Hand-over note after the visit to the machine refitter

The customer equips and refits small milling machines and lathes, and sells feed drives from a catalogue to tool shops. He needs a DC servo motor for feed axes, with holding brake, tachogenerator and encoder. He takes 3,000 a year.

**Drive**
- 6 Nm continuous, wanted right up to the top speed of 2,000 rpm, in 40 °C air.
- 24 Nm for 200 ms to start and stop the slide.
- His four-quadrant amplifier gives ±170 V, 12 A continuous and 50 A peak. It has an overload trip but no other motor supply.
- Slow finishing feeds must run smoothly.
- Some axes are vertical: hold 7 Nm with the power off. 24 V is available.
- Feedback: 20 V per 1,000 rpm to the amplifier, and 2,000 lines at 5 V to the control.

**Fit**
- IEC 60072 flange FF115: spigot 95 j6 x 3, four 9 mm holes on a 115 mm circle.
- Plain shaft end 19 k6 x 40 with an M6 centre thread. He clamps couplings or belt pulleys on it: up to 600 N sideways at its end, and 200 N pushed inward.
- Existing cables end in MIL-DTL-5015 plugs, 22-28 for power and 20-29 for signals. Both must come in from above.
- Room under the machine's guard, which lifts off for service: 470 mm behind the flange face, 125 mm wide about the shaft, 125 mm above the shaft's centre without plugs.
- No more than 22 kg, since one fitter and a sling put it in place.

**Surroundings and service**
- Coolant and chips: IP65 with plugs mated, except at the shaft exit.
- Parts that wear in normal running must be changeable with the motor on the machine. Its underside and lower flanks are often out of reach.

**Cost**
- Works cost of 480 euros at most, feedback units and brake included. The catalogue price leaves no room above that.

# The design

**What the axis asks for**

Three cases size the motor. Cutting needs 6 Nm without end, which is a matter of heat. Starting the slide needs 24 Nm for 200 ms, which is a matter of current. Rapid traverse at 2,000 rpm, 209 rad/s, is a matter of voltage. The belt adds 600 N at the end of the shaft.

The amplifier has no supply for a field winding, and such a winding would add heat, so permanent magnets make the field. Rare-earth magnets would shorten the core, but length is not scarce here and cost is. I choose ferrite and accept a core 150 mm long.

**Filling a 112 mm square**

The radial sum is a core of 81.5 mm diameter, a 0.75 mm gap, 10 mm magnets and a 103 mm yoke bore. A round steel tube of 114 mm would carry the flux: 1.25 mWb / (156 x 5.5 mm) = 1.5 T. But its tie studs would lie outside in the coolant, and its whole bore would need machining.

A 112 mm square yoke puts steel in the corners, between the poles, where the flux is greatest. The corners also take four M5 studs and four rivets. Thirty-eight stamped 4 mm sheets and four 1 mm shims make the stack. At 114,000 sheets a year a progressive die pays.

Each pole has three magnets, one behind the other. Each is turned 1.43° from the next, a third of the 4.29° cogging period of 21 slots and four poles. The rows' cogging should then largely cancel at slow feeds, and the slots can stay straight.

**Seven turns, not six or eight**

The armature has 63 coils in a wave winding. Seven turns each give 882 conductors, and with 2.5 mWb a pole 882 x 0.0025 x 2 / 2π = 0.70 Nm/A cold, or about 0.62 warm.

- At 2,000 rpm warm, 0.62 x 209 + 8.4 A x 1.24 Ω + 3 V allowed for the brushes = 143 V.
- 24 Nm takes about 43 A, as the teeth begin to saturate.
- Six turns would need 43 x 7/6 = 50.2 A, over the amplifier's peak.
- Eight turns would make 0.80 x 209 = 167 V cold before any drop in the winding, which leaves nothing to drive current.

At 6 Nm the winding takes 9.9 A and loses 9.9² x 1.24 = 122 W. Brushes, brake, iron and friction bring the total to 173 W. At an estimated 4.5 W/K the body rises 38 K, and the winding about 60 K more: 98 of the 105 K that class F allows. Iron and friction losses grow with speed, so at 2,000 rpm the same heat allows only 5 Nm.

**Brushes within reach**

A lap winding would need four brushes, two of them on the underside. A wave winding runs on two, a pole apart, so both sit on the upper diagonals. They stand 14.5 mm apart along the commutator, which keeps the left one behind the power receptacle.

Each brush is 5 x 16 mm and carries 9.9 A / 0.8 cm² = 12 A/cm². It slides in a broached brass box, overmoulded with glass-filled PBT that insulates it from the housing. Brush, spring and contact plate come out together under a screw cap. The spring force falls from 2.9 to 2 N over 10 mm of wear.

**Bearings and shaft**

The bearings stand 290 mm apart. With 600 N at the shaft's end the front one takes 600 x 347 / 290 = 718 N. With the 200 N inward push added, its equivalent load is 0.56 x 718 + 2 x 200 = 802 N. A 6204 with a 12.7 kN rating then lasts (12,700 / 802)³ million turns, about 33,000 h at 2,000 rpm. At that bearing the C45 shaft sees 34 Nm of bending and 24 Nm of torque on 20 mm diameter, 51 MPa combined. Tripled for the sharp step behind the bearing, that is 153 MPa, against some 250 MPa that C45 bears in rotating bending.

The front bearing locates the shaft. The rear 6203 slides against a wave washer, so heat can lengthen the shaft. An inward push passes through the seal sleeve, whose 0.03 mm press fit holds over 4 kN (57 MPa x 565 mm² x 0.15) against the 200 N asked.

The shaft seal is pressed in from the front, against a 3 mm shoulder, so it draws off forward over the bare shaft end. Seated from behind, it would come out only with the shield off the motor.

**The brake fills the neck**

The mounting bolts need room behind the flange, so the front shield has a narrow neck anyway. An 8 Nm permanent-magnet brake fits inside it. Behind the commutator its 26 mm hub would add length, and its faces would sit in brush dust.

The brake is centred on an aluminium retainer, itself centred on the front bearing. A shim sets its gap to 0.25 to 0.35 mm.

**Feedback and plugs at the rear**

A hollow-shaft tachogenerator and a hollow-shaft encoder share the shaft's tail. The tachogenerator has 63 coils of 40 turns at 0.12 mWb: 5,040 x 0.00012 x 2 / 2π x 104.7 rad/s = 20 V per 1,000 rpm. Its wave winding also runs on two brushes, one on top and one at the side; a brush underneath would come out downward, where a fitter often cannot reach. The brush carrier turns 6° each way to find neutral.

Over the 58 mm encoder a 112 mm square cover leaves 24 mm. The signal receptacle takes 17 of them, and the 12 mm terminal block does not fit under it. The rear is therefore raised by 40 mm.

**Castings, sheets and bought parts**

The housings are aluminium. More than 1.5 kg of castings in iron, 2.7 times as dense, would add over 2.5 kg and use up the mass margin.

The front shield and brush housing have thick sections and carry the bearings, so they are gravity die-cast in A356 with 1 mm left on machined faces. The end rings, sensor housing and cover are thinner and die-cast in A380. Once the yoke is riveted, the rings' seats and spigots are turned true to its bore, so uneven strip does not reach the bearings.

The 300 armature sheets, 0.5 mm M400-50A, come whole from one press stroke each. Bearings, brake, encoder, commutators, magnets and receptacles are bought.

**Leads**

The armature leads and the earth are 2.5 mm². They drop from the power receptacle through a 25 mm way in the housing's corner. The brake's two leads run through a laminate duct between two poles to a keyed plug. The signal harness lies in a loop round the encoder, so the cover lifts off far enough to unplug it.

**Building and servicing it**

The wound armature stands on its tail under the press. Shield and yoke come down over it on a guided slide, and the seal sleeve drives the bearing's inner ring home. No press force crosses the balls. The brush housing follows, then nuts, brushes, sensor housing, tachogenerator, encoder and cover. Two threaded holes in the tachogenerator's hub take a puller.

**Check against the brief**

- 6 Nm continuous: not shown up to 800 rpm, where 98 of 105 K rests on estimated cooling; missed at 2,000 rpm, where 5 Nm remains. A heat run must confirm both. Core, magnets and yoke must grow longer, with fewer turns of thicker wire, to be worked out within the 43 mm and 2.5 kg still free, less what a stronger brake takes; this adds cost.
- 2,000 rpm: met by estimate, at 143 V warm and 0.70 x 209 + 7.4 A x 0.86 Ω + 3 = 156 V cold, of 170 V. Only 8% is spare cold, on a calculated flux, so the first motor's voltage must be measured.
- 24 Nm for 200 ms: met by estimate up to about 1,750 rpm, at 43 of 50 A; missed above that when speeding up, as (170 - 3 - 53) / 0.62 = 184 rad/s warm. The new winding must cover this too, within 50 A, so the longer core has to make up for the turns taken out. Nor is it shown that the ferrite keeps its strength: 43 A put 882 x 21.5 A x 29/360 / 10.75 mm = 142 kA/m against the magnets' edges. A grade must be chosen that bears this cold, and at 50 A too.
- 12 A continuous: met, 9.9 A.
- Smooth slow feed: to be tested.
- Holding 7 Nm unpowered, on 24 V: missed. The brake is rated at 8 Nm, but the bearing's end play can open its gap to about 0.5 mm, and it must still pull in. A slide that drops can crush a hand, and 8 Nm is only 14% over the load: a stronger brake must be chosen and the neck worked out round it, even if it grows, and the brake proved hot and at that gap.
- Feedback: met, 20 V per 1,000 rpm and 2,000 lines at 5 V.
- Flange, shaft end and plugs: met, with a 95 x 3 mm spigot, four 9 mm holes on 115 mm, a 19 x 40 mm shaft end with M6 thread, and receptacles 22-28 and 20-29; both receptacles face up.
- 600 N sideways and 200 N inward: met, with 33,000 h in the front bearing, 153 of 250 MPa in the shaft and over 4 kN in the sleeve's fit.
- Room: met, 427 mm behind the flange face, about 112 wide, 111 above the shaft's centre.
- Mass: met by estimate, 19.5 kg.
- IP65 except at the shaft: to be tested.
- Wear parts changed on the machine: met for the two main brushes, whose caps lie on the upper diagonals, and for the tachogenerator's two, which need only the guard and the cover off; the cover slides back about 80 mm to clear the encoder. Missed for the shaft seal wherever the customer's mount leaves no room to draw it off over the bare shaft end; he has to say which of his mounts leave it.
- 3,000 a year: the dies and moulds suit it.
- 480 euros: not costed; the sum must be done before release, with the longer core and the stronger brake in it. Ferrite magnets, stamped yoke sheets and two brushes instead of four serve it.

The main weak spot is heat in the rotor, where no sensor sits. The winding depends on the amplifier's overload trip, which must be set to the current that the new winding bears at 2,000 rpm, not to the amplifier's own 12 A.

The model that follows does not have the stronger brake and the longer core yet, and I hold its release for both. The verdicts on speed, current, room and mass are for the motor as drawn, and must be worked out again with the new core and brake.

design.py (build123d, millimetres) builds the pieces and their assembly, and ends with product, the parts list, where each made piece names the folder of its shop programs. Its other words: bodies: what moves as one, the first standing still; joins: how the copies of a body hold; joints: a tree, each at 0 in the pose drawn; cables: drawn only; order: each copy with the way it comes from, and how far; show: about six seconds of the product at work; stands: false if it is held, hung or bolted down; mounted: what a wall, door or bench holds; part_of: the larger machine; carries: the load of its use; yearly: how many are made in a year; spec: the ratings, loads, sizes and flows of such a product; drives: what moves each axis. Part 1 of 3:

FILE: design.py
"""Brushed permanent-magnet DC servo motor, 6 Nm, 2000 rpm, with holding brake, tachogenerator and encoder.

Pieces on the motor's axis have z toward the rear and y up; angles count from +x, the left side as seen from the shaft.
A name that ends in _AT is a station: millimetres behind the flange face.
"""
from functools import cache
from math import cos, lcm, radians, sin, tan

from build123d import *


# Body
BODY, BODY_CORNER = 112, 12
HALF = BODY / 2
SIDES, DIAGONALS = (0, 90, 180, 270), (45, 135, 225, 315)
STOCK, SKIN = 1, 0.5  # on the machined faces of gravity and of pressure die castings
LEAD_IN = 0.5
GASKET, GASKET_GAP = 1, 0.8
PITCH = {3: 0.5, 4: 0.7, 5: 0.8, 6: 1}
CLEARANCE_HOLE, SMALL_HOLE = {3: 3.4, 4: 4.5, 5: 5.5}, 3.2

# Front shield: IEC 60072 flange FF115
FLANGE, FLANGE_CORNERS_D, FLANGE_T = 105, 137, 11
SPIGOT_D, SPIGOT_H, MOUNT_CIRCLE, MOUNT_HOLE = 95, 3, 115, 9
RECESS_D, RECESS_AT, FACE_HUB_D, FACE_HUB_AT, SHAFT_EXIT_D = 88.5, 6, 38, 1, 26
FACE_RIBS, FACE_RIB_W, FACE_RIB_AT = 8, 3.4, 1.2
EJECTOR_R, EJECTOR_D, EJECTOR_H = 35, 6, 0.3
FACE_SCREW_R, FACE_BOSS_D, FACE_BOSS_AT, FACE_SPOT_D = 27, 14, 3.5, 10
NECK_FRONT_R, NECK_REAR_R, NECK_RIB_W, NECK_RIB_AT = 47, 51.5, 4, 15
PLATE_AT, NUT_AT, NUT_LAND_R, YOKE_AT = 52, 52.2, (56.5, 67), 60
SHIELD_LUG, SHIELD_WALL, SHIELD_HUB_D, HUB_PAD = 3.5, 4.5, 57, 5
SEAL_D, SEAL_W, SEAL_AT = 32, 5, 1.5  # seated from the front, to draw off over the shaft end

# Bearings, shielded and greased for life at up to 150 C, with C3 clearance for the hot shaft: bore, outside, width, outside of the inner ring
FRONT_BEARING, FRONT_BEARING_AT = (20, 47, 14, 28.6), 10  # 6204-2Z/C3, located
REAR_BEARING, REAR_BEARING_AT = (17, 40, 12, 24.4), 301  # 6203-2Z/C3, floating
BALL_SHARE = 0.6  # of a bearing's section
REAR_CLIP = (16.2, 1)  # DIN 471 groove and thickness
WAVE_WASHER = (33, 39, 2)  # bore, outside, fitted height
SLEEVE_D = 25
RETAINER_AT = FRONT_BEARING_AT + FRONT_BEARING[2]
REAR_CLIP_AT = REAR_BEARING_AT + REAR_BEARING[2]

# Holding brake
# Body and hub stand on the two rings of the front bearing, both clamped. With the hub laid in the open shield, the shim is
# chosen by feeler gauge from 0 to 0.6 for a gap of 0.25 to 0.35; the bearing's end play opens it to about 0.5.
RETAINER_D, RETAINER_BORE, RETAINER_T, RETAINER_LIP, RETAINER_NIP = 80, 41, 3, 2.5, 0.2
BRAKE_D, BRAKE_L, BRAKE_GAP, BRAKE_HUB_D, BRAKE_HUB_L = 75, 19, 0.3, 36, 26
SPACER_D, SPACER_L, BRAKE_SHIM_D, BRAKE_SHIM_T = 28.5, 3.7, 35, 0.3  # shim ring DIN 988
KEY_W, KEY_H, KEY_L, KEYWAY_DEPTH = 8, 7, 18, 4  # DIN 6885 A
BRAKE_AT, BRAKE_HUB_AT = RETAINER_AT + RETAINER_T, RETAINER_AT + SPACER_L + BRAKE_SHIM_T
HUB_END_AT = RETAINER_AT - RETAINER_LIP - RETAINER_NIP
KEY_AT = BRAKE_HUB_AT + BRAKE_HUB_L / 2

# Yoke
END_RING_T, END_RING_BORE, REGISTER_D, REGISTER_H = 7.5, 100, 135, 4
SEAT_STOCK = 0.8  # on seats and spigots, which are turned true to the bore and to length once the yoke is riveted
YOKE_SHEET, YOKE_SHEETS, YOKE_BORE = 4, 38, 103
SHIM_T, SHIMS = 1, 4  # as many as bring the pressed stack within 0.5 of its length before turning
STUD_R, STUD_ANGLES, STUD_AT, STUD_L, STUD_THREAD = 62, (45, 127.5, 225, 315), 44, 200, 15
DOWEL_R, DOWEL_ANGLE, DOWEL_D, DOWEL_L, DOWEL_IN_RING = 55.5, 145.5, 3, 16, 6
RIVET_R, RIVET_ANGLES, RIVET_D, RIVET_HOLE, RIVET_SINK = 60, (55, 137.5, 235, 325), 4, 4.1, (8, 3)
POLES, MAGNET_T, MAGNET_ARC, MAGNET_L, MAGNET_ROWS, MAGNET_PLAY, LUG_H, LUG_ARC = 4, 10, 58, 51, 3, 0.2, 2, 8.5
TIP_RELIEF, TIP_ARC = 2, 5  # the magnets thin toward their edges
DUCT_W, DUCT_H, DUCT_WALL, DUCT_L, DUCT_R, DUCT_ANGLE = 8, 4, 1, 140, 49.3, 45
SOCKET, SOCKET_R, BRAKE_PLUG, BRAKE_PLUG_NOSE = (7, 10, 14), 47.7, (4, 8, 11), 8  # shut in between the duct and the rear end ring
STACK_AT, STACK_L = YOKE_AT + END_RING_T, YOKE_SHEET * YOKE_SHEETS + SHIM_T * SHIMS
SOCKET_AT = STACK_AT + STACK_L
MAGNET_AT = SOCKET_AT - MAGNET_ROWS * MAGNET_L  # the rear row stands against the end ring
DUCT_AT = SOCKET_AT - SOCKET[2] - DUCT_L
HOUSING_AT = STACK_AT + STACK_L + END_RING_T
DOWEL_DEPTH = DOWEL_L - DOWEL_IN_RING + 1
RIVET_GRIP = HOUSING_AT - YOKE_AT - 2 * RIVET_SINK[1]

# Armature: wave winding of 63 coils x 7 turns, air gap 0.75; at 20 C, 2.5 mWb a pole, 0.70 Nm/A and 0.86 ohms
# Warm, in 40 C air, it has 0.62 Nm/A and 1.24 ohms. Up to 800 rpm, 6 Nm take 9.9 A: copper loses 122 W, the brushes 20, the brake 18,
# iron and friction 13. At 2000 rpm the same heat allows 5 Nm, on 8.4 A and 143 V. The body rises 38 K at 4.5 W/K, and the winding
# 60 K more at 2.5 W/K, of the 105 K that class F allows.
# A coil is shorted over 26 of the 32 degrees between the magnets, and makes 1.1 V at most there.
CORE_D, CORE_AT, CORE_SHEET, CORE_SHEETS = 81.5, 75, 0.5, 300
SLOTS, TOOTH_W, SLOT_ROOT_R, SLOT_TOP, SLOT_MOUTH = 21, 3, 21.2, 38.8, 2.2
LINER_T, LINER_OVERHANG, WEDGE_W, WEDGE_T, INSULATOR_T = 0.25, 3, 8.2, 1, 1
CORE_RING_D, CORE_RING_L = 35, 6
FRONT_TURNS_L, REAR_TURNS_L, BAND_W, BAND_T = 16.5, 15, 8, 1.2
BARS, MICA_W, UNDERCUT = 63, 0.6, 0.8
COMMUTATOR_D, COMMUTATOR_L, COMMUTATOR_AT, COMMUTATOR_HUB_D, RISER_D, RISER_L = 50, 43, 253, 37, 57, 6
CORE_L = CORE_SHEET * CORE_SHEETS
LINER_AT, LINER_L = CORE_AT - LINER_OVERHANG, CORE_L + 2 * LINER_OVERHANG
COIL_R, TURNS_BORE = SLOT_TOP - WEDGE_T, CORE_RING_D + 2
CORE_RING_AT = CORE_AT - INSULATOR_T - CORE_RING_L
ROW_SKEW = 360 / lcm(SLOTS, POLES) / MAGNET_ROWS  # from one row of magnets to the next, so that their cogging cancels

# Brush housing
HOUSING_L, HOUSING_WALL, HOUSING_LUG, SEAM_W, SEAM_DEPTH = 72, 4, 2.5, 4, 1.2
HOUSING_HUB_D, HOUSING_HUB_L, HOUSING_EXIT_D = 50, 15, 30
SEAT_D, HOUSING_BACK = 104, HOUSING_L + GASKET_GAP  # the sensor housing's seat, which sets its gasket's squeeze
HOUSING_SCREW_R, HOUSING_BOSS_L, EARTH_XY, EARTH_L, EARTH_LUG_TURN = 44, 12.5, (-15, 45), 15, 90
EARTH_AT = HOUSING_AT + HOUSING_BACK - EARTH_L
CORNER_R, CORNER_CORE_D, CORNER_CORE_R = 56.5, 11, 64.5  # solid corners, cored from the rear

# Brush gear: the wave winding needs two brushes, a pole apart. Each comes out through its cap, with the motor on the machine.
RIGHT_PORT, POCKET_D, POCKET_R = (135, 272), 25, 62.5  # angle and station
LEFT_PORT = (45, 286.5)  # behind the power receptacle
PORTS = (RIGHT_PORT, LEFT_PORT)
CAP_D, CAP_RIM, CAP_BOSS_D, CAP_H, CAP_SLOT = 23, 2.3, 17, 6.3, (12, 1.6, 2)
CAP_THREAD, CAP_PITCH, CAP_SHANK, CAP_NOSE, CAP_RELIEF = 18, 1, 9, (16.4, 1.8), 2.5
CAP_RING, CAP_GROOVE, CAP_GAP = (18, 1.5), (21.3, 1), 0.2  # the cap seats on the brush's plate, with the ring squeezed 20%
BRUSH_A, BRUSH_T, BRUSH_L, BRUSH_EDGE, BRUSH_NECK, BRUSH_PLAY = 16, 5, 20, 0.5, (4.8, 1.5), 0.1  # IEC 60136, 12 A/cm2
BRUSH_SPRING = dict(wire=0.4, outer=6, active_coils=14, free_length=42, fitted_length=10.4)  # 2.9 N, and 2 N after 10 of wear
BRUSH_PLATE_D, BRUSH_PLATE_T, BRAID = 16.6, 0.8, 1.4
BOX_R, BOX_D, BOX_EDGE, BOX_BORE, BOX_BARE, ANCHOR_Z = 26.5, 19, 0.3, 6.4, 11.5, 20
TERMINAL, TERMINAL_W = (2, -6.6, 6.5), 6  # the lug's seat in the box
TIE, TIE_D = (44, 13, 259), 4.6  # holds the brake leads' slack to the armature lead, clear of the rotor
HOLDER_D, HOLDER_FLANGE, HOLDER_KEY, GLUE_GAP, PORT_DEPTH = 22, (24.7, 2.5), (2, 2.5), 0.1, 15
KEY_NOTCH = (HOLDER_KEY[0] + 2 * GLUE_GAP, HOLDER_KEY[1] + 0.5)
BRUSH_TOP = COMMUTATOR_D / 2 + BRUSH_L
BOX_L = BRUSH_TOP + BRUSH_SPRING["fitted_length"] - BOX_R
CAP_R = BOX_R + BOX_L + BRUSH_PLATE_T

# MIL-DTL-5015 box receptacles: thread, flange, screw pitch, hole in the wall
POWER_SHELL, SIGNAL_SHELL = (34.9, 41, 31.8, 32), (31.8, 38, 29.4, 32.5)  # shells 22 and 20
SHELL_H, SHELL_FLANGE_T, SHELL_TAIL, CUP_L, POWER_PIN_R = 19.05, 3.2, 8, 5, 7.5
SHELL_GASKET, SHELL_GASKET_GAP = 0.8, 0.65  # with the cover's wall, it leaves the standard's 15.9 of thread free
POWER_X, POWER_AT, POWER_PAD, POWER_THREAD = 27.5, 255.5, 2, 8.5
POWER_DEPTH, LEAD_WAY = 8, (25, 21)  # the way for the leads runs on through the corner, 3.8 clear of the solder cups
SIGNAL_X, SIGNAL_AT, SIGNAL_SINK = -13.5, 400, 6.3

# Sensor housing and cover
SENSOR_AT, SENSOR_L, SENSOR_WALL, SENSOR_FLOOR = HOUSING_AT + HOUSING_BACK, 33.5, 3.5, 4
RAISED = 40  # above the body
EAR_X, EAR_T, EAR_EDGE, PANEL_T, PANEL_RECESS, WALL_EDGE, WALL_BLEND = 39, 13, 2.5, 6, 3, 1.5, 4
COVER_SCREWS = [(x, y) for x in (-47, 47) for y in (-47, 87)]
COVER_AT, COVER_L, COVER_WALL, COVER_DRAFT = SENSOR_AT + SENSOR_L + GASKET_GAP, 89, 2.5, 1
NOTCH, UPPER_LUG, LOWER_LUG = 17, 17, 4
COVER_PAD = 12.3  # under each corner, sets the gasket's squeeze
POST_D, POST_H, FIELD_SEAT, CLAMP_R, POST_THREAD = 9, 21, 18, 48.2, 9.5
LAND_W, LAND_T, LAND_THREAD = 16, 13.5, 8.5  # round the cover screws
PILLARS, PILLAR_L = [(x, y) for x in (-46, 46) for y in (-20, 20)], 40

# Tachogenerator: 63 coils x 40 turns, 0.12 mWb a pole, 0.8 T behind the slots, 20 V per 1000 rpm
# Its magnets are stabilised in the open ring and trimmed to that voltage, so that the rotor can be fitted and pulled without a keeper.
TACHO_AT, TACHO_HUB_D, TACHO_HUB_L, TACHO_COLLAR, PULLER_R, PULLER_THREAD = 320, 34, 37, (37, 6), 12, 8
TACHO_D, TACHO_SHEETS, TACHO_ROOT_R, TACHO_SLOT_TOP, TACHO_GAP = 60, 24, 25.7, 28.5, 0.5
TACHO_TURNS_L, TACHO_OVERHANG = 4.5, 1.5
TACHO_COMMUTATOR_D, TACHO_COMMUTATOR_L = 42, 13
TOLERANCE_RING_T, TOLERANCE_RING_L, TOLERANCE_RING_AT = 0.75, 12, 332
FIELD_BORE, FIELD_D, FIELD_L, FIELD_FLANGE, FIELD_THREAD = 72, 84, 24, (90, 3.2), 7  # the flange stands 0.2 over the posts, so the washers squeeze it
CARRIER_T, CARRIER_BORE, CARRIER_D, CARRIER_H, CARRIER_SCREW_R, CARRIER_ANGLES = 3, 59, 67, 13.5, 39, (45, 225)
NEUTRAL_RANGE = 6  # degrees each way that the brush carrier turns on the field ring
TACHO_BRUSH_D, TACHO_BRUSH_L, TACHO_BRUSH_AT = 4, 8, 353.5
TACHO_SIDES = (90, 180)  # its wave winding, too, needs two brushes, a pole apart; none comes out downward
TACHO_SPRING = dict(wire=0.25, outer=3.6, active_coils=12, free_length=15, fitted_length=7)  # 0.6 N
TUBE_D, TUBE_PRESS, TUBE_R, TUBE_HEAD, TUBE_GROOVE = 6, 0.02, 22.5, (8, 11), (6.5, 1.3)
BUTTON, BUTTON_PIN, BUTTON_HOLE, TACHO_CAP = (4.8, 3), (2.8, 1.5), 0.8, (6, 6)
TACHO_CORE_AT, TACHO_CORE_L = TACHO_AT + TACHO_COLLAR[1], CORE_SHEET * TACHO_SHEETS
TACHO_LINER_AT, TACHO_LINER_L = TACHO_CORE_AT - TACHO_OVERHANG, TACHO_CORE_L + 2 * TACHO_OVERHANG
FIELD_AT = SENSOR_AT + FIELD_SEAT
CARRIER_AT = FIELD_AT + FIELD_L
TACHO_SPRING_R = TACHO_COMMUTATOR_D / 2 + TACHO_BRUSH_L
TUBE_BORE, BUTTON_R = TACHO_BRUSH_D + 0.1, TACHO_SPRING_R + TACHO_SPRING["fitted_length"]

# Encoder and terminal block
ENCODER_PLATE_AT, ENCODER_PLATE_T, ENCODER_PLATE_BORE = SENSOR_AT + POST_H + PILLAR_L, 3, 32
ENCODER_AT, ENCODER_D, ENCODER_L, ENCODER_STAND, ENCODER_SCREW_R = ENCODER_PLATE_AT + ENCODER_PLATE_T, 58, 38, 11, 36
COLLAR_D, SET_SCREW_Z, SET_SCREW_ANGLES = 20, 6, (225, 315)
BLOCK_Y, BLOCK, BLOCK_SCREW_X, BLOCK_FOOT, PLUG_H = 54, (42, 12, 12), 25, 3, 9

# Shaft: IEC 60072 end 19 k6 x 40 with a DIN 332 M6 centre thread
SHAFT_END_D, SHAFT_END_L, CENTRE_THREAD, CENTRE_SINK, SHAFT_TAIL_AT, TAIL_SINK = 19, 40, 16, 9, 396, 4
BRAKE_SEAT_D, CORE_SEAT_D, SHOULDER_D, COMMUTATOR_SEAT_D, TACHO_SEAT_D, ENCODER_SEAT_D = 25, 28, 32, 22, 15, 12
CORE_SEAT_AT, SHOULDER_AT, ENCODER_SEAT_AT = BRAKE_HUB_AT + BRAKE_HUB_L, CORE_AT + CORE_L + INSULATOR_T, 360
PRESS, SLIP, K5 = 0.04, 0.03, 0.01  # on the diameter

UP = (Align.CENTER, Align.CENTER, Align.MIN)
DOWN = (Align.CENTER, Align.CENTER, Align.MAX)


def polar(r, angle):
    return r * cos(radians(angle)), r * sin(radians(angle))


STUDS = [polar(STUD_R, a) for a in STUD_ANGLES]
RIVETS = [polar(RIVET_R, a) for a in RIVET_ANGLES]
DOWEL = polar(DOWEL_R, DOWEL_ANGLE)
MOUNT_HOLES = [polar(MOUNT_CIRCLE / 2, a) for a in DIAGONALS]
FACE_SCREWS = [polar(FACE_SCREW_R, a) for a in SIDES]
HOUSING_SCREWS = [polar(HOUSING_SCREW_R, a) for a in SIDES]
CLAMPS = [polar(CLAMP_R, a) for a in DIAGONALS]
PULLERS = [(-PULLER_R, 0), (PULLER_R, 0)]
CARRIER_SCREWS = [polar(CARRIER_SCREW_R, a) for a in CARRIER_ANGLES]
ENCODER_SCREWS = [(-ENCODER_SCREW_R, 0), (ENCODER_SCREW_R, 0)]
BLOCK_SCREWS = [(-BLOCK_SCREW_X, BLOCK_Y), (BLOCK_SCREW_X, BLOCK_Y)]
POWER_SEAT = Pos(POWER_X, HALF + POWER_PAD, POWER_AT - HOUSING_AT) * Rot(-90, 0, 0)  # on the brush housing
SIGNAL_SEAT = Pos(SIGNAL_X, HALF + RAISED, 0) * Rot(COVER_DRAFT - 90, 0, 0) * Pos(0, COVER_AT - SIGNAL_AT)  # on the cover


def spoke(angle, z, r):
    """A place r from the axis, with z outward and x toward the front."""
    return Pos(0, 0, z) * Rot(0, 0, angle) * Rot(0, 90, 0) * Pos(0, 0, r)


def level(points, z):
    return [(x, y, z) for x, y in points]


def port_seat(port):
    """The floor of a cap's pocket, on the brush housing."""
    return spoke(port[0], port[1] - HOUSING_AT, POCKET_R)


def shell_screws(shell):
    return [(x * shell[2] / 2, y * shell[2] / 2) for x in (-1, 1) for y in (-1, 1)]


# Sketches and features that several pieces share

def half_section(points):
    """The (r, z) outline of a round piece."""
    with BuildSketch(Plane.XZ) as sketch:
        Polygon(*points, align=None)
    return sketch.sketch


def ring_section(bore, outside, length, edge=0.0, z=0.0):
    with BuildSketch(Plane.XZ) as sketch:
        with Locations((bore / 2, z)):
            Rectangle((outside - bore) / 2, length, align=Align.MIN)
        if edge:
            chamfer(sketch.vertices(), edge)
    return sketch.sketch


def to_axis(profile):
    """A turned profile, closed along the axis."""
    return half_section([(0, profile[0][1]), *profile, (0, profile[-1][1])])


def body_outline(z, inset=0.0, raised=0):
    with BuildSketch(Plane.XY.offset(z)) as sketch:
        with Locations((0, raised / 2)):
            RectangleRounded(BODY - 2 * inset, BODY + raised - 2 * inset, BODY_CORNER - inset)
    return sketch.sketch


def wall_bosses(z, points, d, angles, reach=16):
    """Round bosses, each drawn out toward the wall that carries it."""
    with BuildSketch(Plane.XY.offset(z)) as sketch:
        with Locations(*[Pos(x, y) * Rot(0, 0, a) * Pos(reach / 2, 0) for (x, y), a in zip(points, angles)]):
            SlotCenterToCenter(reach, d)
    return sketch.sketch


def drill_depth(size, thread):
    return thread + 3 * PITCH[size]


def tap_holes(places, size, thread):
    """Blind tapped holes that run down from the places."""
    r, depth = (size - PITCH[size]) / 2, drill_depth(size, thread)
    with BuildPart() as hole:
        revolve(half_section([(0, 0), (size / 2, 0), (size / 2, -thread), (r, -thread), (r, -depth), (0, -depth - 0.6 * r)]))
    with Locations(*places):
        add(hole.part, mode=Mode.SUBTRACT)


def from_front(points, z):
    return [Pos(x, y, z) * Rot(180, 0, 0) for x, y in points]


def cast_register(z):
    """The register as cast, inside a rim that is turned away between the corners."""
    with BuildSketch(Plane.XY.offset(z)) as sketch:
        Circle(REGISTER_D / 2 - STOCK)
        Rectangle(BODY - 7, BODY - 7, mode=Mode.INTERSECT)
    return sketch.sketch


def register_profile(face, lug):
    """The recess that takes a yoke end ring, from its mouth inward; lug is signed along z."""
    r, lead = REGISTER_D / 2, LEAD_IN if lug > 0 else -LEAD_IN
    return [(r + LEAD_IN, face + lug), (r, face + lug - lead), (r, face)]


# Front shield

@cache
def shield_casting():
    rear, nose = YOKE_AT + SHIELD_LUG, -SPIGOT_H - STOCK
    with BuildPart() as casting:
        with BuildSketch(Plane.XY.offset(-STOCK)):
            Rectangle(FLANGE, FLANGE)
            Circle(FLANGE_CORNERS_D / 2, mode=Mode.INTERSECT)
        extrude(amount=PLATE_AT + STOCK)
        plate = extrude(body_outline(PLATE_AT), rear - PLATE_AT, mode=Mode.PRIVATE)
        add(plate.fillet(1, plate.edges().group_by(Axis.Z)[0]))
        # Scoops at the corners leave room for the mounting bolts, and a flat land for each nut
        with BuildSketch(Plane.XZ, mode=Mode.PRIVATE) as scoop:
            Polygon((80, FLANGE_T - 0.8), (NECK_FRONT_R, FLANGE_T), (NECK_REAR_R, PLATE_AT + 0.05),
                    (NUT_LAND_R[0], NUT_AT), (NUT_LAND_R[1], NUT_AT), (80, NUT_AT + 0.4), align=None)
            fillet(scoop.vertices().sort_by(Axis.X)[:2], 1.5)
        for angle in DIAGONALS:
            extrude(scoop.sketch.rotate(Axis.Z, angle), 40, both=True, mode=Mode.SUBTRACT)
        with BuildSketch(Plane.XZ, mode=Mode.PRIVATE) as gusset:
            Polygon((FLANGE / 2, NECK_RIB_AT), (HALF, PLATE_AT + 1.5), (FLANGE / 2, PLATE_AT + 1.5), align=None)
        for angle in SIDES:
            extrude(gusset.sketch.rotate(Axis.Z, angle), NECK_RIB_W / 2, both=True)
        # Spigot, and the recess with its hub, ribs and screw bosses
        revolve(to_axis([(SPIGOT_D / 2 + STOCK - 0.1, nose), (SPIGOT_D / 2 + STOCK, -STOCK)]))
        with BuildSketch(Plane.XZ) as recess:
            Polygon((0, nose), (RECESS_D / 2, nose), (RECESS_D / 2 - 0.5, RECESS_AT), (0, RECESS_AT), align=None)
            fillet(recess.vertices().group_by(Axis.Y)[-1].sort_by(Axis.X)[-1], 1)
        revolve(mode=Mode.SUBTRACT)
        floor = Plane.XY.offset(RECESS_AT).reverse()
        with BuildSketch(floor):
            Circle(FACE_HUB_D / 2)
        extrude(amount=RECESS_AT - FACE_HUB_AT + STOCK, taper=4)
        with BuildSketch(floor):
            with PolarLocations((FACE_HUB_D + RECESS_D) / 4, FACE_RIBS, 180 / FACE_RIBS):
                Rectangle((RECESS_D - FACE_HUB_D) / 2 + 3, FACE_RIB_W)
        extrude(amount=RECESS_AT - FACE_RIB_AT, taper=5)
        with BuildSketch(floor):
            with PolarLocations(FACE_SCREW_R, len(SIDES)):
                Circle(FACE_BOSS_D / 2)
                Rectangle(10, 8, align=(Align.MAX, Align.CENTER))
        extrude(amount=RECESS_AT - FACE_BOSS_AT, taper=5)
        with BuildSketch(floor):  # ejector pads
            with PolarLocations(EJECTOR_R, len(DIAGONALS), DIAGONALS[0]):
                Circle(EJECTOR_D / 2)
        extrude(amount=EJECTOR_H, taper=5)
        # Brake room and bearing hub
        for z, flat, corner in ((FRONT_BEARING_AT, FLANGE / 2 - 1, NECK_FRONT_R), (rear, FLANGE / 2 + 0.3, NECK_REAR_R + 1)):
            with BuildSketch(Plane.XY.offset(z)) as room:
                Rectangle(2 * (flat - SHIELD_WALL), 2 * (flat - SHIELD_WALL))
                Rectangle(2 * (corner - SHIELD_WALL), 2 * (corner - SHIELD_WALL), rotation=45, mode=Mode.INTERSECT)
                fillet(room.vertices(), 8)
        loft(ruled=True, mode=Mode.SUBTRACT)
        with BuildSketch(Plane.XY.offset(FRONT_BEARING_AT)):
            Circle(SHIELD_HUB_D / 2)
            with Locations(*FACE_SCREWS):
                Circle(6)
        extrude(amount=HUB_END_AT - FRONT_BEARING_AT + STOCK, taper=2)
        # Cored bearing seat and register
        seat = FRONT_BEARING[1] / 2 - STOCK
        revolve(to_axis([(seat - 0.3, FRONT_BEARING_AT + HUB_PAD), (seat + 0.25, HUB_END_AT + STOCK)]), mode=Mode.SUBTRACT)
        extrude(cast_register(rear), STOCK - SHIELD_LUG, taper=3, mode=Mode.SUBTRACT)
    return casting.part


SHIELD_FACE = [(SPIGOT_D / 2 - LEAD_IN, -SPIGOT_H), (SPIGOT_D / 2, LEAD_IN - SPIGOT_H), (SPIGOT_D / 2, 0), (FLANGE_CORNERS_D / 2 + 1, 0)]
SHIELD_BORE = [(FRONT_BEARING[1] / 2 + 0.3, HUB_END_AT), (FRONT_BEARING[1] / 2, HUB_END_AT - LEAD_IN),
               (FRONT_BEARING[1] / 2, FRONT_BEARING_AT), (RETAINER_BORE / 2, FRONT_BEARING_AT),
               (RETAINER_BORE / 2, FRONT_BEARING_AT - 0.5), (SHAFT_EXIT_D / 2, FRONT_BEARING_AT - 0.5),
               (SHAFT_EXIT_D / 2, SEAL_AT + SEAL_W), (SEAL_D / 2, SEAL_AT + SEAL_W), (SEAL_D / 2, SEAL_AT),
               (SEAL_D / 2 + LEAD_IN, FACE_HUB_AT), (SEAL_D / 2 + LEAD_IN, 0)]


def make_front_shield():
    with BuildPart() as shield:
        add(shield_casting())
        revolve(to_axis([*SHIELD_FACE, (SHIELD_FACE[-1][0], -2 * SPIGOT_H)]), mode=Mode.SUBTRACT)
        Cylinder(FACE_HUB_D / 2 + 1, 2 * FACE_HUB_AT, mode=Mode.SUBTRACT)
        revolve(to_axis(register_profile(YOKE_AT, SHIELD_LUG)), mode=Mode.SUBTRACT)
        revolve(to_axis([(RETAINER_D / 2, BRAKE_AT), (RETAINER_D / 2, HUB_END_AT), *SHIELD_BORE]), mode=Mode.SUBTRACT)
        with Locations(*MOUNT_HOLES):
            Cylinder(MOUNT_HOLE / 2, FLANGE_T + 1, align=UP, mode=Mode.SUBTRACT)
        with Locations(*from_front(FACE_SCREWS, FACE_BOSS_AT)):
            CounterBoreHole(CLEARANCE_HOLE[4] / 2, FACE_SPOT_D / 2, RECESS_AT - FACE_BOSS_AT, RETAINER_AT)
        with Locations(*level(STUDS, YOKE_AT)):
            Hole(CLEARANCE_HOLE[5] / 2, YOKE_AT - PLATE_AT + 1)
        with Locations((*DOWEL, YOKE_AT)):
            Hole(DOWEL_D / 2 + 0.01, YOKE_AT - PLATE_AT + 1)
    return shield.part


def centring(d, floor, way):
    """One of the retainer's two recesses, from its mouth to the bore."""
    r, mouth = (d + SLIP) / 2, floor + way * RETAINER_LIP
    return [(r + 0.3, mouth), (r, mouth - way * 0.3), (r, floor), (RETAINER_BORE / 2, floor)]


BEARING_RECESS, BRAKE_RECESS = centring(FRONT_BEARING[1], 0, -1), centring(BRAKE_D, RETAINER_T, 1)


def make_retainer():
    """Centred on the front bearing, whose outer ring it clamps at z = 0; it centres the brake in turn, and keeps its flux out."""
    with BuildPart() as retainer:
        revolve(half_section([*BEARING_RECESS, *BRAKE_RECESS[::-1], (RETAINER_D / 2, RETAINER_T + RETAINER_LIP), (RETAINER_D / 2, -RETAINER_LIP)]))
        with Locations(*FACE_SCREWS):
            Hole(CLEARANCE_HOLE[4] / 2)
    return retainer.part


# Yoke

@cache
def end_ring_casting():
    """z = 0 is the face that seats in the shield."""
    with BuildPart() as casting:
        extrude(body_outline(END_RING_T + SKIN), -END_RING_T - SKIN - SEAT_STOCK, taper=1)
        r, shoulder = REGISTER_D / 2 + SEAT_STOCK, REGISTER_H - SEAT_STOCK
        revolve(half_section([(r - 0.2, -SEAT_STOCK), (80, -SEAT_STOCK), (80, shoulder), (r, shoulder)]), mode=Mode.SUBTRACT)
        revolve(to_axis([(END_RING_BORE / 2 + 0.5, -SEAT_STOCK), (END_RING_BORE / 2, END_RING_T + SKIN)]), mode=Mode.SUBTRACT)
    return casting.part


SPIGOT_R = (REGISTER_D - SLIP) / 2
END_RING_SPIGOT = [(SPIGOT_R - LEAD_IN, 0), (SPIGOT_R, LEAD_IN), (SPIGOT_R, REGISTER_H), (76, REGISTER_H)]


def make_front_end_ring():
    with BuildPart() as ring:
        add(end_ring_casting())
        revolve(to_axis([*END_RING_SPIGOT, (END_RING_SPIGOT[-1][0], END_RING_T)]), mode=Mode.INTERSECT)
        with Locations(*STUDS):
            Hole(CLEARANCE_HOLE[5] / 2)
        with Locations(*from_front(RIVETS, 0)):
            CounterBoreHole(RIVET_HOLE / 2, RIVET_SINK[0] / 2, RIVET_SINK[1])
        with Locations(DOWEL):
            Hole(DOWEL_D / 2 - 0.01)
    return ring.part


def make_rear_end_ring():
    """z = 0 is the face that seats in the brush housing."""
    with BuildPart() as ring:
        mirror(make_front_end_ring(), Plane.XY)
    return ring.part


def yoke_bore():
    """The bore, with a lug on each side of each pole: the front row of magnets lies against one, the rear row against the other."""
    top, flank, far = YOKE_BORE / 2 - LUG_H, polar(YOKE_BORE / 2, MAGNET_ARC / 2 + ROW_SKEW)[1] + MAGNET_PLAY, MAGNET_ARC / 2 + LUG_ARC
    lug = [((top ** 2 - flank ** 2) ** 0.5, flank), (top, flank), polar(HALF, far), polar(top, far)]
    with BuildSketch() as bore:
        Circle(YOKE_BORE / 2)
        for side in (-1, 1):
            with PolarLocations(0, len(SIDES)):
                Polygon(*[(x, side * y) for x, y in lug[::side]], align=None, mode=Mode.SUBTRACT)
    return bore.sketch


def yoke_lamination(thickness):
    with BuildPart() as sheet:
        extrude(body_outline(0), thickness)
        extrude(yoke_bore(), thickness, mode=Mode.SUBTRACT)
        with Locations(*STUDS):
            Hole(CLEARANCE_HOLE[5] / 2)
        with Locations(*RIVETS):
            Hole(RIVET_HOLE / 2)
    return sheet.part


def make_yoke_sheet():
    return yoke_lamination(YOKE_SHEET)


def make_yoke_shim():
    return yoke_lamination(SHIM_T)


def make_lead_duct():
    """Keeps the brake's leads off the armature."""
    with BuildPart() as duct:
        with BuildSketch():
            Rectangle(DUCT_H, DUCT_W)
            Rectangle(DUCT_H - 2 * DUCT_WALL, DUCT_W - 2 * DUCT_WALL, mode=Mode.SUBTRACT)
        extrude(amount=DUCT_L)
    return duct.part


def make_field_magnet():
    face, back, edge = YOKE_BORE / 2 - MAGNET_T, (YOKE_BORE - 0.05) / 2, MAGNET_ARC / 2
    with BuildPart() as magnet:
        with BuildSketch():
            with BuildLine():
                for side in (-1, 1):
                    Polyline(polar(face, side * (edge - TIP_ARC)), polar(face + TIP_RELIEF, side * edge), polar(back, side * edge))
                for r, angle in ((face, edge - TIP_ARC), (back, edge)):
                    CenterArc((0, 0), r, -angle, 2 * angle)
            make_face()
        extrude(amount=MAGNET_L)
    return magnet.part


def brake_plug_nose(z):
    with BuildSketch(Plane.XY.offset(z)) as nose:
        Rectangle(BRAKE_PLUG[0] - 0.6, BRAKE_PLUG[1] - 1)
        chamfer(nose.vertices().group_by(Axis.X)[0], 1)
    return nose.sketch


def make_brake_socket():
    with BuildPart() as socket:
        Box(*SOCKET, align=DOWN)
        extrude(brake_plug_nose(0), -BRAKE_PLUG_NOSE - 0.5, mode=Mode.SUBTRACT)
    return socket.part


def make_brake_plug():
    with BuildPart() as plug:
        Box(*BRAKE_PLUG, align=UP)
        extrude(brake_plug_nose(0), -BRAKE_PLUG_NOSE)
    return plug.part


# Armature

SHAFT_STEPS = [(SHAFT_END_D + K5, -SHAFT_END_L), (FRONT_BEARING[0] + K5, 0), (BRAKE_SEAT_D - SLIP, RETAINER_AT + 1),
               (CORE_SEAT_D + PRESS, CORE_SEAT_AT), (SHOULDER_D, SHOULDER_AT), (COMMUTATOR_SEAT_D + PRESS, COMMUTATOR_AT),
               (REAR_BEARING[0] + K5, REAR_BEARING_AT), (TACHO_SEAT_D - SLIP, TACHO_AT),
               (ENCODER_SEAT_D - SLIP, ENCODER_SEAT_AT)]  # diameter, and the station where it starts
SHAFT_GROOVES = [(REAR_CLIP[0], REAR_CLIP_AT, REAR_CLIP[1] + 0.1),
                 (TACHO_SEAT_D - 2 * TOLERANCE_RING_T, TOLERANCE_RING_AT - 0.1, TOLERANCE_RING_L + 0.2)]  # diameter, station, width


def shaft_profile(steps):
    """From the drive end to the tail, with a lead-in at each step."""
    r, z = steps[0][0] / 2, steps[0][1]
    points = [(r - LEAD_IN, z), (r, z + LEAD_IN)]
    for d, z in steps[1:]:
        if d / 2 > r:
            points += [(r, z), (d / 2 - 0.3, z), (d / 2, z + LEAD_IN)]
        else:
            points += [(r, z - LEAD_IN), (r - 0.3, z), (d / 2, z)]
        r = d / 2
    return [*points, (r, SHAFT_TAIL_AT - LEAD_IN), (r - LEAD_IN, SHAFT_TAIL_AT)]


def make_shaft():
    with BuildPart() as shaft:
        revolve(to_axis(shaft_profile(SHAFT_STEPS)))
        for d, z, width in SHAFT_GROOVES:
            revolve(ring_section(d, SHOULDER_D, width, z=z), mode=Mode.SUBTRACT)
        with BuildSketch(Plane(spoke(90, KEY_AT, BRAKE_SEAT_D / 2 - KEYWAY_DEPTH))):
            SlotOverall(KEY_L, KEY_W)
        extrude(amount=KEY_H, mode=Mode.SUBTRACT)
        tap_holes(from_front([(0, 0)], -SHAFT_END_L), 6, CENTRE_THREAD)
        for d, z, way in ((CENTRE_SINK, -SHAFT_END_L, 1), (TAIL_SINK, SHAFT_TAIL_AT, -1)):
            revolve(half_section([(0, z), (d / 2, z), (0, z + way * d / 2 / tan(radians(30)))]), mode=Mode.SUBTRACT)
    return shaft.part


def plain_ring(bore, outside, length, edge=0.0):
    with BuildPart() as ring:
        revolve(ring_section(bore, outside, length, edge))
    return ring.part


SEAL_SLEEVE = (FRONT_BEARING[0] - 0.02, SLEEVE_D, FRONT_BEARING_AT, LEAD_IN)  # bore, outside, length, chamfer
BRAKE_SPACER = (BRAKE_SEAT_D + 0.1, SPACER_D, SPACER_L, 0.3)
CORE_RING = (CORE_SEAT_D, CORE_RING_D, CORE_RING_L, LEAD_IN)


def make_seal_sleeve():
    """Pressed home, it clamps bearing, spacer, shim and brake hub against the shaft's shoulder, and holds 4 kN."""
    return plain_ring(*SEAL_SLEEVE)


def make_brake_spacer():
    return plain_ring(*BRAKE_SPACER)


def make_brake_shim():
    return plain_ring(BRAKE_SEAT_D + 0.1, BRAKE_SHIM_D, BRAKE_SHIM_T)


def make_core_ring():
    return plain_ring(*CORE_RING)


SLOT_ANGLE = 180 / SLOTS  # between a slot's middle and its flank


def slot_bottom(root, inset=0.0):
    """The radius of a slot's round bottom about its centre, root, and the point where it meets the flank."""
    r = root * sin(radians(SLOT_ANGLE)) - TOOTH_W / 2 - inset
    return r, root - r * sin(radians(SLOT_ANGLE)), r * cos(radians(SLOT_ANGLE))


def slot_outline(top, inset=0.0, mouth=0.0, root=SLOT_ROOT_R):
    """A slot along +x between parallel teeth."""
    r, x, y = slot_bottom(root, inset)
    wide = y + (top - x) * tan(radians(SLOT_ANGLE))
    with BuildSketch() as slot:
        with BuildLine():
            Polyline((x, -y), (top, -wide), (top, wide), (x, y))
            ThreePointArc((x, y), (root - r, 0), (x, -y))
        make_face()
        if mouth:
            with Locations((top, 0)):
                Rectangle(6, mouth)
    return slot.sketch


def all_slots(slot):
    with BuildSketch() as slots:
        with PolarLocations(0, SLOTS):
            add(slot)
    return slots.sketch


def slotted_disc(bore, outside, thickness, slot):
    with BuildPart() as disc:
        with BuildSketch():
            Circle(outside / 2)
            Circle(bore / 2, mode=Mode.SUBTRACT)
            add(all_slots(slot), mode=Mode.SUBTRACT)
        extrude(amount=thickness)
    return disc.part


def make_armature_sheet():
    return slotted_disc(CORE_SEAT_D, CORE_D, CORE_SHEET, slot_outline(SLOT_TOP, mouth=SLOT_MOUTH))


def make_end_insulator():
    return slotted_disc(CORE_SEAT_D + 0.3, 2 * COIL_R, INSULATOR_T, slot_outline(SLOT_TOP))


def folded_liner(root, top, length):
    with BuildPart() as liner:
        extrude(slot_outline(top, root=root), length)
        extrude(slot_outline(top + 1, LINER_T, root=root), length, mode=Mode.SUBTRACT)
    return liner.part


SLOT_LINER, TACHO_LINER = (SLOT_ROOT_R, COIL_R, LINER_L), (TACHO_ROOT_R, TACHO_SLOT_TOP, TACHO_LINER_L)


def make_slot_liner():
    return folded_liner(*SLOT_LINER)


def make_slot_wedge():
    with BuildPart() as wedge:
        Box(WEDGE_T, WEDGE_W, LINER_L, align=UP)
    return wedge.part


def make_front_insulating_wrap():
    """Carries the end turns, and insulates them from shaft and core ring; z = 0 is the ring's front face"""
    overhang = CORE_RING_AT - LINER_AT + FRONT_TURNS_L
    with BuildPart() as wrap:
        revolve(ring_section(CORE_RING_D, TURNS_BORE, CORE_RING_L))
        revolve(ring_section(CORE_SEAT_D + PRESS, TURNS_BORE, overhang, z=-overhang))
    return wrap.part


def make_rear_insulating_wrap():
    """Covers the shaft's shoulder from the core to the commutator"""
    return plain_ring(SHOULDER_D, TURNS_BORE, COMMUTATOR_AT - SHOULDER_AT)


def make_armature_winding():
    """The coil sides, both heads of end turns, and the cone of leads to the risers."""
    inner, leads = TURNS_BORE / 2, COMMUTATOR_AT - LINER_AT
    with BuildPart() as winding:
        extrude(all_slots(slot_outline(COIL_R, LINER_T)), LINER_L)
        with BuildSketch(Plane.XZ) as heads:
            Polygon((inner, 0), (inner, -FRONT_TURNS_L), (COIL_R, -FRONT_TURNS_L), (COIL_R, 0), align=None)
            fillet(heads.vertices().group_by(Axis.Y)[0], 3)
            Polygon((inner, LINER_L), (COIL_R, LINER_L), (COIL_R, LINER_L + REAR_TURNS_L), (RISER_D / 2, leads),
                    (COMMUTATOR_D / 2, leads), (inner, LINER_L + REAR_TURNS_L), align=None)
        revolve()
    return winding.part


def make_end_band():
    return plain_ring(2 * COIL_R, 2 * (COIL_R + BAND_T), BAND_W)


def commutator(bore, outside, length, riser_d, riser_l):
    with BuildPart() as bars:
        revolve(half_section([(bore / 2, 0), (riser_d / 2, 0), (riser_d / 2, riser_l), (outside / 2, riser_l),
                              (outside / 2, length), (bore / 2, length)]))
        with BuildSketch():  # undercut mica
            with PolarLocations(outside / 2 - UNDERCUT, BARS):
                Rectangle(riser_d / 4, MICA_W, align=(Align.MIN, Align.CENTER))
        extrude(amount=length, mode=Mode.SUBTRACT)
    return bars.part


def make_commutator():
    return commutator(COMMUTATOR_HUB_D, COMMUTATOR_D, COMMUTATOR_L, RISER_D, RISER_L)


def make_commutator_hub():
    return plain_ring(COMMUTATOR_SEAT_D, COMMUTATOR_HUB_D, COMMUTATOR_L, LEAD_IN)


# Brush housing

BEARING_FLOOR = REAR_CLIP_AT + WAVE_WASHER[2] - HOUSING_AT
HOUSING_FLOOR, HUB_END = HOUSING_L - HOUSING_WALL, HOUSING_L + HOUSING_HUB_L
HOUSING_BORE = [(REAR_BEARING[1] / 2 + LEAD_IN, HOUSING_FLOOR), (REAR_BEARING[1] / 2, HOUSING_FLOOR + 1),
                (REAR_BEARING[1] / 2, BEARING_FLOOR), (HOUSING_EXIT_D / 2, BEARING_FLOOR), (HOUSING_EXIT_D / 2, HUB_END + 1)]
HOUSING_PILOT = [(HOUSING_HUB_D / 2 - 1, HUB_END), ((HOUSING_HUB_D - SLIP) / 2, HUB_END - 1),
                 ((HOUSING_HUB_D - SLIP) / 2, HOUSING_BACK), (SEAT_D / 2, HOUSING_BACK), (SEAT_D / 2, HOUSING_L), (76, HOUSING_L)]


def housing_room():
    """The commutator's room, less the bosses that stand in it."""
    with BuildPart() as room:
        with BuildSketch(Plane.XY.offset(-STOCK)) as mouth:
            Rectangle(BODY - 2 * HOUSING_WALL + 1, BODY - 2 * HOUSING_WALL + 1)
            Rectangle(2 * CORNER_R, 2 * CORNER_R, rotation=45, mode=Mode.INTERSECT)
            fillet(mouth.vertices(), 5)
        extrude(amount=HOUSING_FLOOR + STOCK, taper=1.5)
        fillet(room.edges().group_by(Axis.Z)[-1], 3)
        for points, d, angles, front in (([DOWEL], 11, [155], -1), (HOUSING_SCREWS, 11, SIDES, HOUSING_BACK - HOUSING_BOSS_L),
                                         ([EARTH_XY], 10, [90], EARTH_AT - HOUSING_AT)):
            extrude(wall_bosses(HOUSING_FLOOR, points, d, angles), front - HOUSING_FLOOR, taper=1.5, mode=Mode.SUBTRACT)
    return room.part


@cache
def housing_casting():
    with BuildPart() as casting:
        extrude(body_outline(-HOUSING_LUG), HOUSING_LUG + HOUSING_BACK + STOCK)
        revolve(to_axis([(HOUSING_HUB_D / 2 + STOCK + 0.2, HOUSING_L), (HOUSING_HUB_D / 2 + STOCK - 0.2, HUB_END)]))
        with BuildSketch(Plane(POWER_SEAT).offset(STOCK - 6)):
            RectangleRounded(POWER_SHELL[1] + 1, POWER_SHELL[1] + 1, 4.5)
        extrude(amount=6, taper=5)
        add(housing_room(), mode=Mode.SUBTRACT)
        revolve(to_axis([(REGISTER_D / 2 - STOCK, -HOUSING_LUG), (REGISTER_D / 2 - STOCK - 0.2, -STOCK)]), mode=Mode.SUBTRACT)
        seat, exit_r = REAR_BEARING[1] / 2 - STOCK, HOUSING_EXIT_D / 2 - STOCK
        revolve(to_axis([(seat + 0.25, HOUSING_FLOOR), (seat - 0.3, BEARING_FLOOR - STOCK),
                         (exit_r + 0.1, BEARING_FLOOR - STOCK), (exit_r - 0.2, HUB_END)]), mode=Mode.SUBTRACT)
        # A rebate for sealant on each side, between the lugs
        between_lugs = 2 * ((REGISTER_D / 2) ** 2 - HALF ** 2) ** 0.5
        with Locations((-HALF, 0, 0), (HALF, 0, 0)):
            Box(2 * SEAM_DEPTH, between_lugs, 2 * SEAM_W, mode=Mode.SUBTRACT)
        for angle in DIAGONALS[1:]:
            with BuildSketch(Plane.XY.offset(HOUSING_BACK + STOCK)):
                with Locations(polar(CORNER_CORE_R, angle)):
                    Circle(CORNER_CORE_D / 2)
            floor = RIGHT_PORT[1] - HOUSING_AT + POCKET_D / 2 + HOUSING_WALL if angle == RIGHT_PORT[0] else STUD_THREAD + 2 * HOUSING_WALL
            extrude(amount=floor - HOUSING_BACK, taper=1.5, mode=Mode.SUBTRACT)
    return casting.part


def make_brush_housing():
    with BuildPart() as housing:
        add(housing_casting())
        revolve(to_axis(register_profile(0, -HOUSING_LUG)), mode=Mode.SUBTRACT)
        revolve(to_axis(HOUSING_BORE), mode=Mode.SUBTRACT)
        revolve(half_section([*HOUSING_PILOT, (HOUSING_PILOT[-1][0], HUB_END)]), mode=Mode.SUBTRACT)
        with Locations(*map(port_seat, PORTS)):
            Cylinder(POCKET_D / 2, 15, align=UP, mode=Mode.SUBTRACT)
            Hole(HOLDER_D / 2, PORT_DEPTH)
            with Locations((-HOLDER_D / 2, 0)):
                Hole(KEY_NOTCH[0] / 2, KEY_NOTCH[1])
        with Locations(POWER_SEAT):
            Box(POWER_SHELL[1] + 2, POWER_SHELL[1] + 2, 2 * STOCK, align=UP, mode=Mode.SUBTRACT)
            CounterBoreHole(LEAD_WAY[0] / 2, POWER_SHELL[3] / 2, POWER_DEPTH, LEAD_WAY[1])
        tap_holes([POWER_SEAT * Pos(x, y) for x, y in shell_screws(POWER_SHELL)], 3, POWER_THREAD)
        tap_holes(from_front(STUDS, 0), 5, STUD_THREAD)
        with Locations((*EARTH_XY, HOUSING_BACK)):
            Hole(4 / 2, EARTH_L)
        with Locations(*level(HOUSING_SCREWS, HOUSING_BACK)):
            Hole(5 / 2, HOUSING_BOSS_L)
        with Locations(*from_front([DOWEL], 0)):
            CounterBoreHole(DOWEL_D / 2 - 0.1, DOWEL_D / 2 + 0.01, DOWEL_DEPTH, DOWEL_DEPTH + 1)
    return housing.part

# Brush gear: z points away from the commutator, and x to the front

ANCHORS = [(0, side * TERMINAL[1], ANCHOR_Z) for side in (-1, 1)]
HOLDER_SEAT = POCKET_R - BOX_R
HOLDER_TOP = HOLDER_SEAT + HOLDER_FLANGE[1]
HOLDER_THREAD = HOLDER_TOP - BOX_L - 2 * CAP_PITCH


def make_brush_box():
    """The broached slot guides the brush, and the bore in its middle the spring and braid."""
    with BuildPart() as box:
        revolve(ring_section(BOX_BORE, BOX_D, BOX_L))
        chamfer(box.edges().filter_by(lambda edge: edge.geom_type == GeomType.CIRCLE and edge.radius > BOX_BORE), BOX_EDGE)
        Box(BRUSH_A + BRUSH_PLAY, BRUSH_T + BRUSH_PLAY, BOX_L, align=UP, mode=Mode.SUBTRACT)
        with BuildSketch(Plane.YZ.offset(TERMINAL[0])):
            with Locations((TERMINAL[1] - TERMINAL_W / 2, TERMINAL[2])):
                SlotCenterToCenter(TERMINAL_W, TERMINAL_W)
        extrude(amount=BOX_D, mode=Mode.SUBTRACT)
        with Locations(Pos(TERMINAL) * Rot(0, 90, 0)):
            Hole(3 / 2)
        with Locations(*[Pos(anchor) * Rot(0, 90, 0) for anchor in ANCHORS]):  # the sleeve's plastic fills these
            Hole((3 - PITCH[3]) / 2)
    return box.part


@cache
def sleeve_moulding():
    seat, core, groove = (HOLDER_D - GLUE_GAP) / 2, (CAP_THREAD - CAP_PITCH) / 2, HOLDER_TOP - CAP_GROOVE[1]
    with BuildPart() as sleeve:
        revolve(to_axis([(seat - 0.25, BOX_BARE), (seat, HOLDER_SEAT), (HOLDER_FLANGE[0] / 2, HOLDER_SEAT),
                         (HOLDER_FLANGE[0] / 2, HOLDER_TOP)]))
        with Locations((-HOLDER_D / 2, 0, HOLDER_SEAT)):  # the key sets the brush along the bars, and takes the cap's torque
            Cylinder(HOLDER_KEY[0] / 2, HOLDER_KEY[1], align=DOWN)
        revolve(to_axis([(core, BOX_L), (core + 0.08, groove), (CAP_GROOVE[0] / 2, groove), (CAP_GROOVE[0] / 2, HOLDER_TOP)]), mode=Mode.SUBTRACT)
        Cylinder(BOX_BORE / 2, BOX_L, align=UP, mode=Mode.SUBTRACT)
        Box(BRUSH_A + BRUSH_PLAY, BRUSH_T + BRUSH_PLAY, BOX_L, align=UP, mode=Mode.SUBTRACT)
        add(make_brush_box(), mode=Mode.SUBTRACT)
    return sleeve.part


def make_brush_sleeve():
    """Moulded over the box, which it insulates from the housing; the cap screws into it."""
    with BuildPart() as sleeve:
        add(sleeve_moulding())
        with Locations((0, 0, HOLDER_TOP)):
            Hole(CAP_THREAD / 2, HOLDER_THREAD)
    return sleeve.part


def make_brush():
    """z = 0 is the motor's axis. The braid leaves through the neck, which seats the spring."""
    with BuildPart() as brush:
        Box(BRUSH_A, BRUSH_T, BRUSH_TOP, align=UP)
        chamfer(brush.edges().filter_by(Axis.Z), BRUSH_EDGE)
        Cylinder(BRUSH_NECK[0] / 2, BRUSH_TOP + BRUSH_NECK[1], align=UP)
        Cylinder(COMMUTATOR_D / 2, BRUSH_A, rotation=(0, 90, 0), mode=Mode.SUBTRACT)
    return brush.part


def coil_spring(spring):
    return plain_ring(spring["outer"] - 2 * spring["wire"], spring["outer"], spring["fitted_length"])


def make_brush_spring():
    return coil_spring(BRUSH_SPRING)


def make_brush_plate():
    """The braid is soldered into its hole, so that brush, spring and plate come out as one; the cap clamps it on the box."""
    return plain_ring(BRAID + 0.2, BRUSH_PLATE_D, BRUSH_PLATE_T)


CAP_PROFILE = [(CAP_NOSE[0] / 2, 0), (CAP_NOSE[0] / 2, CAP_NOSE[1]), (CAP_THREAD / 2, CAP_NOSE[1] + 0.8), (CAP_THREAD / 2, CAP_SHANK)]


@cache
def cap_moulding():
    rim, top = CAP_SHANK + CAP_RIM, CAP_SHANK + CAP_H
    with BuildPart() as cap:
        revolve(half_section([(0, CAP_SHANK), (4.7, CAP_SHANK), (5, 0), (CAP_THREAD / 2 + 0.2, 0), (CAP_THREAD / 2 + 0.4, CAP_SHANK),
                              (CAP_D / 2, CAP_SHANK), (CAP_D / 2 - 0.1, rim), (CAP_BOSS_D / 2, rim), (CAP_BOSS_D / 2 - 0.2, top), (0, top)]))
        fillet(cap.edges().filter_by_position(Axis.Z, rim, top).filter_by(GeomType.CIRCLE), 0.8)
        with BuildSketch(Plane.XY.offset(top)):
            SlotOverall(*CAP_SLOT[:2], rotation=90)
        extrude(amount=-CAP_SLOT[2], taper=2, mode=Mode.SUBTRACT)
    return cap.part


def make_brush_cap():
    with BuildPart() as cap:
        add(cap_moulding())
        revolve(half_section([*CAP_PROFILE, (CAP_D, CAP_SHANK), (CAP_D, 0)]), mode=Mode.SUBTRACT)
        revolve(ring_section(CAP_NOSE[0], CAP_D, CAP_RELIEF, z=CAP_SHANK - CAP_RELIEF), mode=Mode.SUBTRACT)
    return cap.part


# Sensor housing and cover

def sensor_opening(z):
    """The mouth of the sensor housing, round the lands of the cover screws."""
    with BuildSketch(Plane.XY.offset(z)) as opening:
        with Locations((0, RAISED / 2)):
            Rectangle(BODY - 2 * SENSOR_WALL, BODY + RAISED - 2 * SENSOR_WALL)
            with GridLocations(BODY, BODY + RAISED, 2, 2):
                Rectangle(2 * LAND_W, 2 * LAND_W, mode=Mode.SUBTRACT)
        fillet(opening.vertices(), 4)
    return opening.sketch


def sensor_room():
    """The tachogenerator's room, less its posts."""
    rim = SENSOR_L + SKIN
    with BuildPart() as room:
        extrude(sensor_opening(rim), SENSOR_FLOOR - rim, taper=1.7)
        with BuildSketch(Plane.YZ) as step:
            Polygon((HALF - SENSOR_WALL - 1, 0), (BODY, 0), (BODY, SENSOR_L - PANEL_RECESS), (HALF - SENSOR_WALL, SENSOR_L - PANEL_RECESS), align=None)
            fillet(step.vertices().sort_by(Axis.X)[1], 3)
        extrude(amount=HALF, both=True, mode=Mode.SUBTRACT)
        with BuildSketch(Plane.XY.offset(SENSOR_FLOOR)):  # wall behind the upper corners
            with Locations((-HALF, HALF), (HALF, HALF)):
                Rectangle(21, 21, rotation=45)
        extrude(amount=SENSOR_L - PANEL_RECESS - SENSOR_FLOOR, taper=2, mode=Mode.SUBTRACT)
        extrude(wall_bosses(SENSOR_FLOOR, PILLARS, POST_D, (180, 180, 0, 0)), POST_H - SENSOR_FLOOR, taper=1.5, mode=Mode.SUBTRACT)
        extrude(wall_bosses(SENSOR_FLOOR, CLAMPS, POST_D, [a + 180 for a in DIAGONALS], 4), POST_H - SENSOR_FLOOR, taper=1.5, mode=Mode.SUBTRACT)
        with BuildSketch(Plane.XY.offset(SENSOR_L - PANEL_RECESS)):  # the ears are hollow behind
            with Locations(*[(x, HALF + 11.8) for x, _ in COVER_SCREWS[1::2]]):
                RectangleRounded(9, 22, 3)
        extrude(amount=PANEL_T - EAR_T, taper=3)
    return room.part


def raised_wall():
    """A panel between two thicker ears, with rounded edges."""
    rim, front, panel = SENSOR_L + SKIN, SENSOR_L + SKIN - EAR_T, SENSOR_L + SKIN - PANEL_T
    with BuildPart() as wall:
        extrude(body_outline(rim, raised=RAISED), -EAR_T, taper=1)
        with BuildSketch(Plane.XZ) as recess:
            Polygon((-HALF, 0), (HALF, 0), (HALF, front), (EAR_X + 0.3, front), (EAR_X, panel), (-EAR_X, panel), (-EAR_X - 0.3, front),
                    (-HALF, front), align=None)
            fillet(recess.vertices().filter_by_position(Axis.X, -EAR_X - 1, EAR_X + 1), EAR_EDGE)
        extrude(amount=BODY, both=True, mode=Mode.SUBTRACT)
        split(bisect_by=Plane.ZX)
        front_faces = wall.faces().filter_by(lambda face: face.normal_at().Z < -0.03)
        fillet([edge for edge in front_faces.edges() if front_faces.edges().count(edge) == 1 and edge.center().Y > 1], WALL_EDGE)
    return wall.part


def wall_blend(z):
    """The section of the blend at the foot of the raised wall, round the centre of a corner."""
    body = BODY_CORNER - (SENSOR_L - z + WALL_BLEND) * tan(radians(1))
    with BuildSketch(Plane.YZ) as blend:
        with Locations((body - 1, z + WALL_EDGE)):
            Rectangle(WALL_BLEND + 0.3, WALL_BLEND + WALL_EDGE - 0.7, align=(Align.MIN, Align.MAX))
        with Locations((body + WALL_BLEND - 0.1, z - WALL_BLEND + 0.1)):
            Circle(WALL_BLEND, mode=Mode.SUBTRACT)
    return blend.sketch


@cache
def sensor_casting():
    rim, corner = SENSOR_L + SKIN, HALF - BODY_CORNER
    with BuildPart() as casting:
        extrude(Pos(0, corner) * wall_blend(rim - PANEL_T), EAR_X + 1, both=True)
        with BuildPart():
            ear = Axis((EAR_X + EAR_EDGE + 0.2, 0, rim - EAR_T + EAR_EDGE), (0, 1, 0))  # the blend turns round the ear's inner edge
            foot, turn = (Pos(x, corner) * wall_blend(rim - EAR_T) for x in (corner, ear.position.X))
            extrude(foot, ear.position.X - corner)
            revolve(turn, ear, 88)
            extrude(turn.rotate(ear, 88), EAR_T - PANEL_T, dir=(-0.035, 0.018, 1))
            revolve(foot, Axis((corner, corner, 0), (0, 0, -1)), 80)
            extrude(body_outline(rim, 0.1, RAISED), -rim, taper=1, mode=Mode.INTERSECT)
            mirror(about=Plane.YZ)
        add(raised_wall())
        extrude(body_outline(rim), -rim - SKIN, taper=1)
        add(sensor_room(), mode=Mode.SUBTRACT)
        pilot, seat = HOUSING_HUB_D / 2 - SKIN, FIELD_FLANGE[0] / 2 - SKIN
        revolve(to_axis([(pilot - 0.2, -SKIN), (pilot + 0.2, SENSOR_FLOOR)]), mode=Mode.SUBTRACT)
        revolve(to_axis([(seat - 0.1, FIELD_SEAT + SKIN), (seat + 0.1, POST_H)]), mode=Mode.SUBTRACT)
        # Cores under the posts and the lower lands, and leads for the tapped holes
        with Locations(*level(CLAMPS + PILLARS, -SKIN)):
            Cone(2.6, 2.1, POST_H - POST_THREAD - 5, align=UP, mode=Mode.SUBTRACT)
        with Locations(*level(COVER_SCREWS[::2], -SKIN)):
            Cone(4.2, 3.3, rim - LAND_T, align=UP, mode=Mode.SUBTRACT)
        with Locations(*level(COVER_SCREWS, rim)):
            Cone(1.25, 1.6, LAND_THREAD, align=DOWN, mode=Mode.SUBTRACT)
    return casting.part


SENSOR_PILOT = [(HOUSING_HUB_D / 2 + LEAD_IN, 0), (HOUSING_HUB_D / 2, LEAD_IN), (HOUSING_HUB_D / 2, SENSOR_FLOOR)]
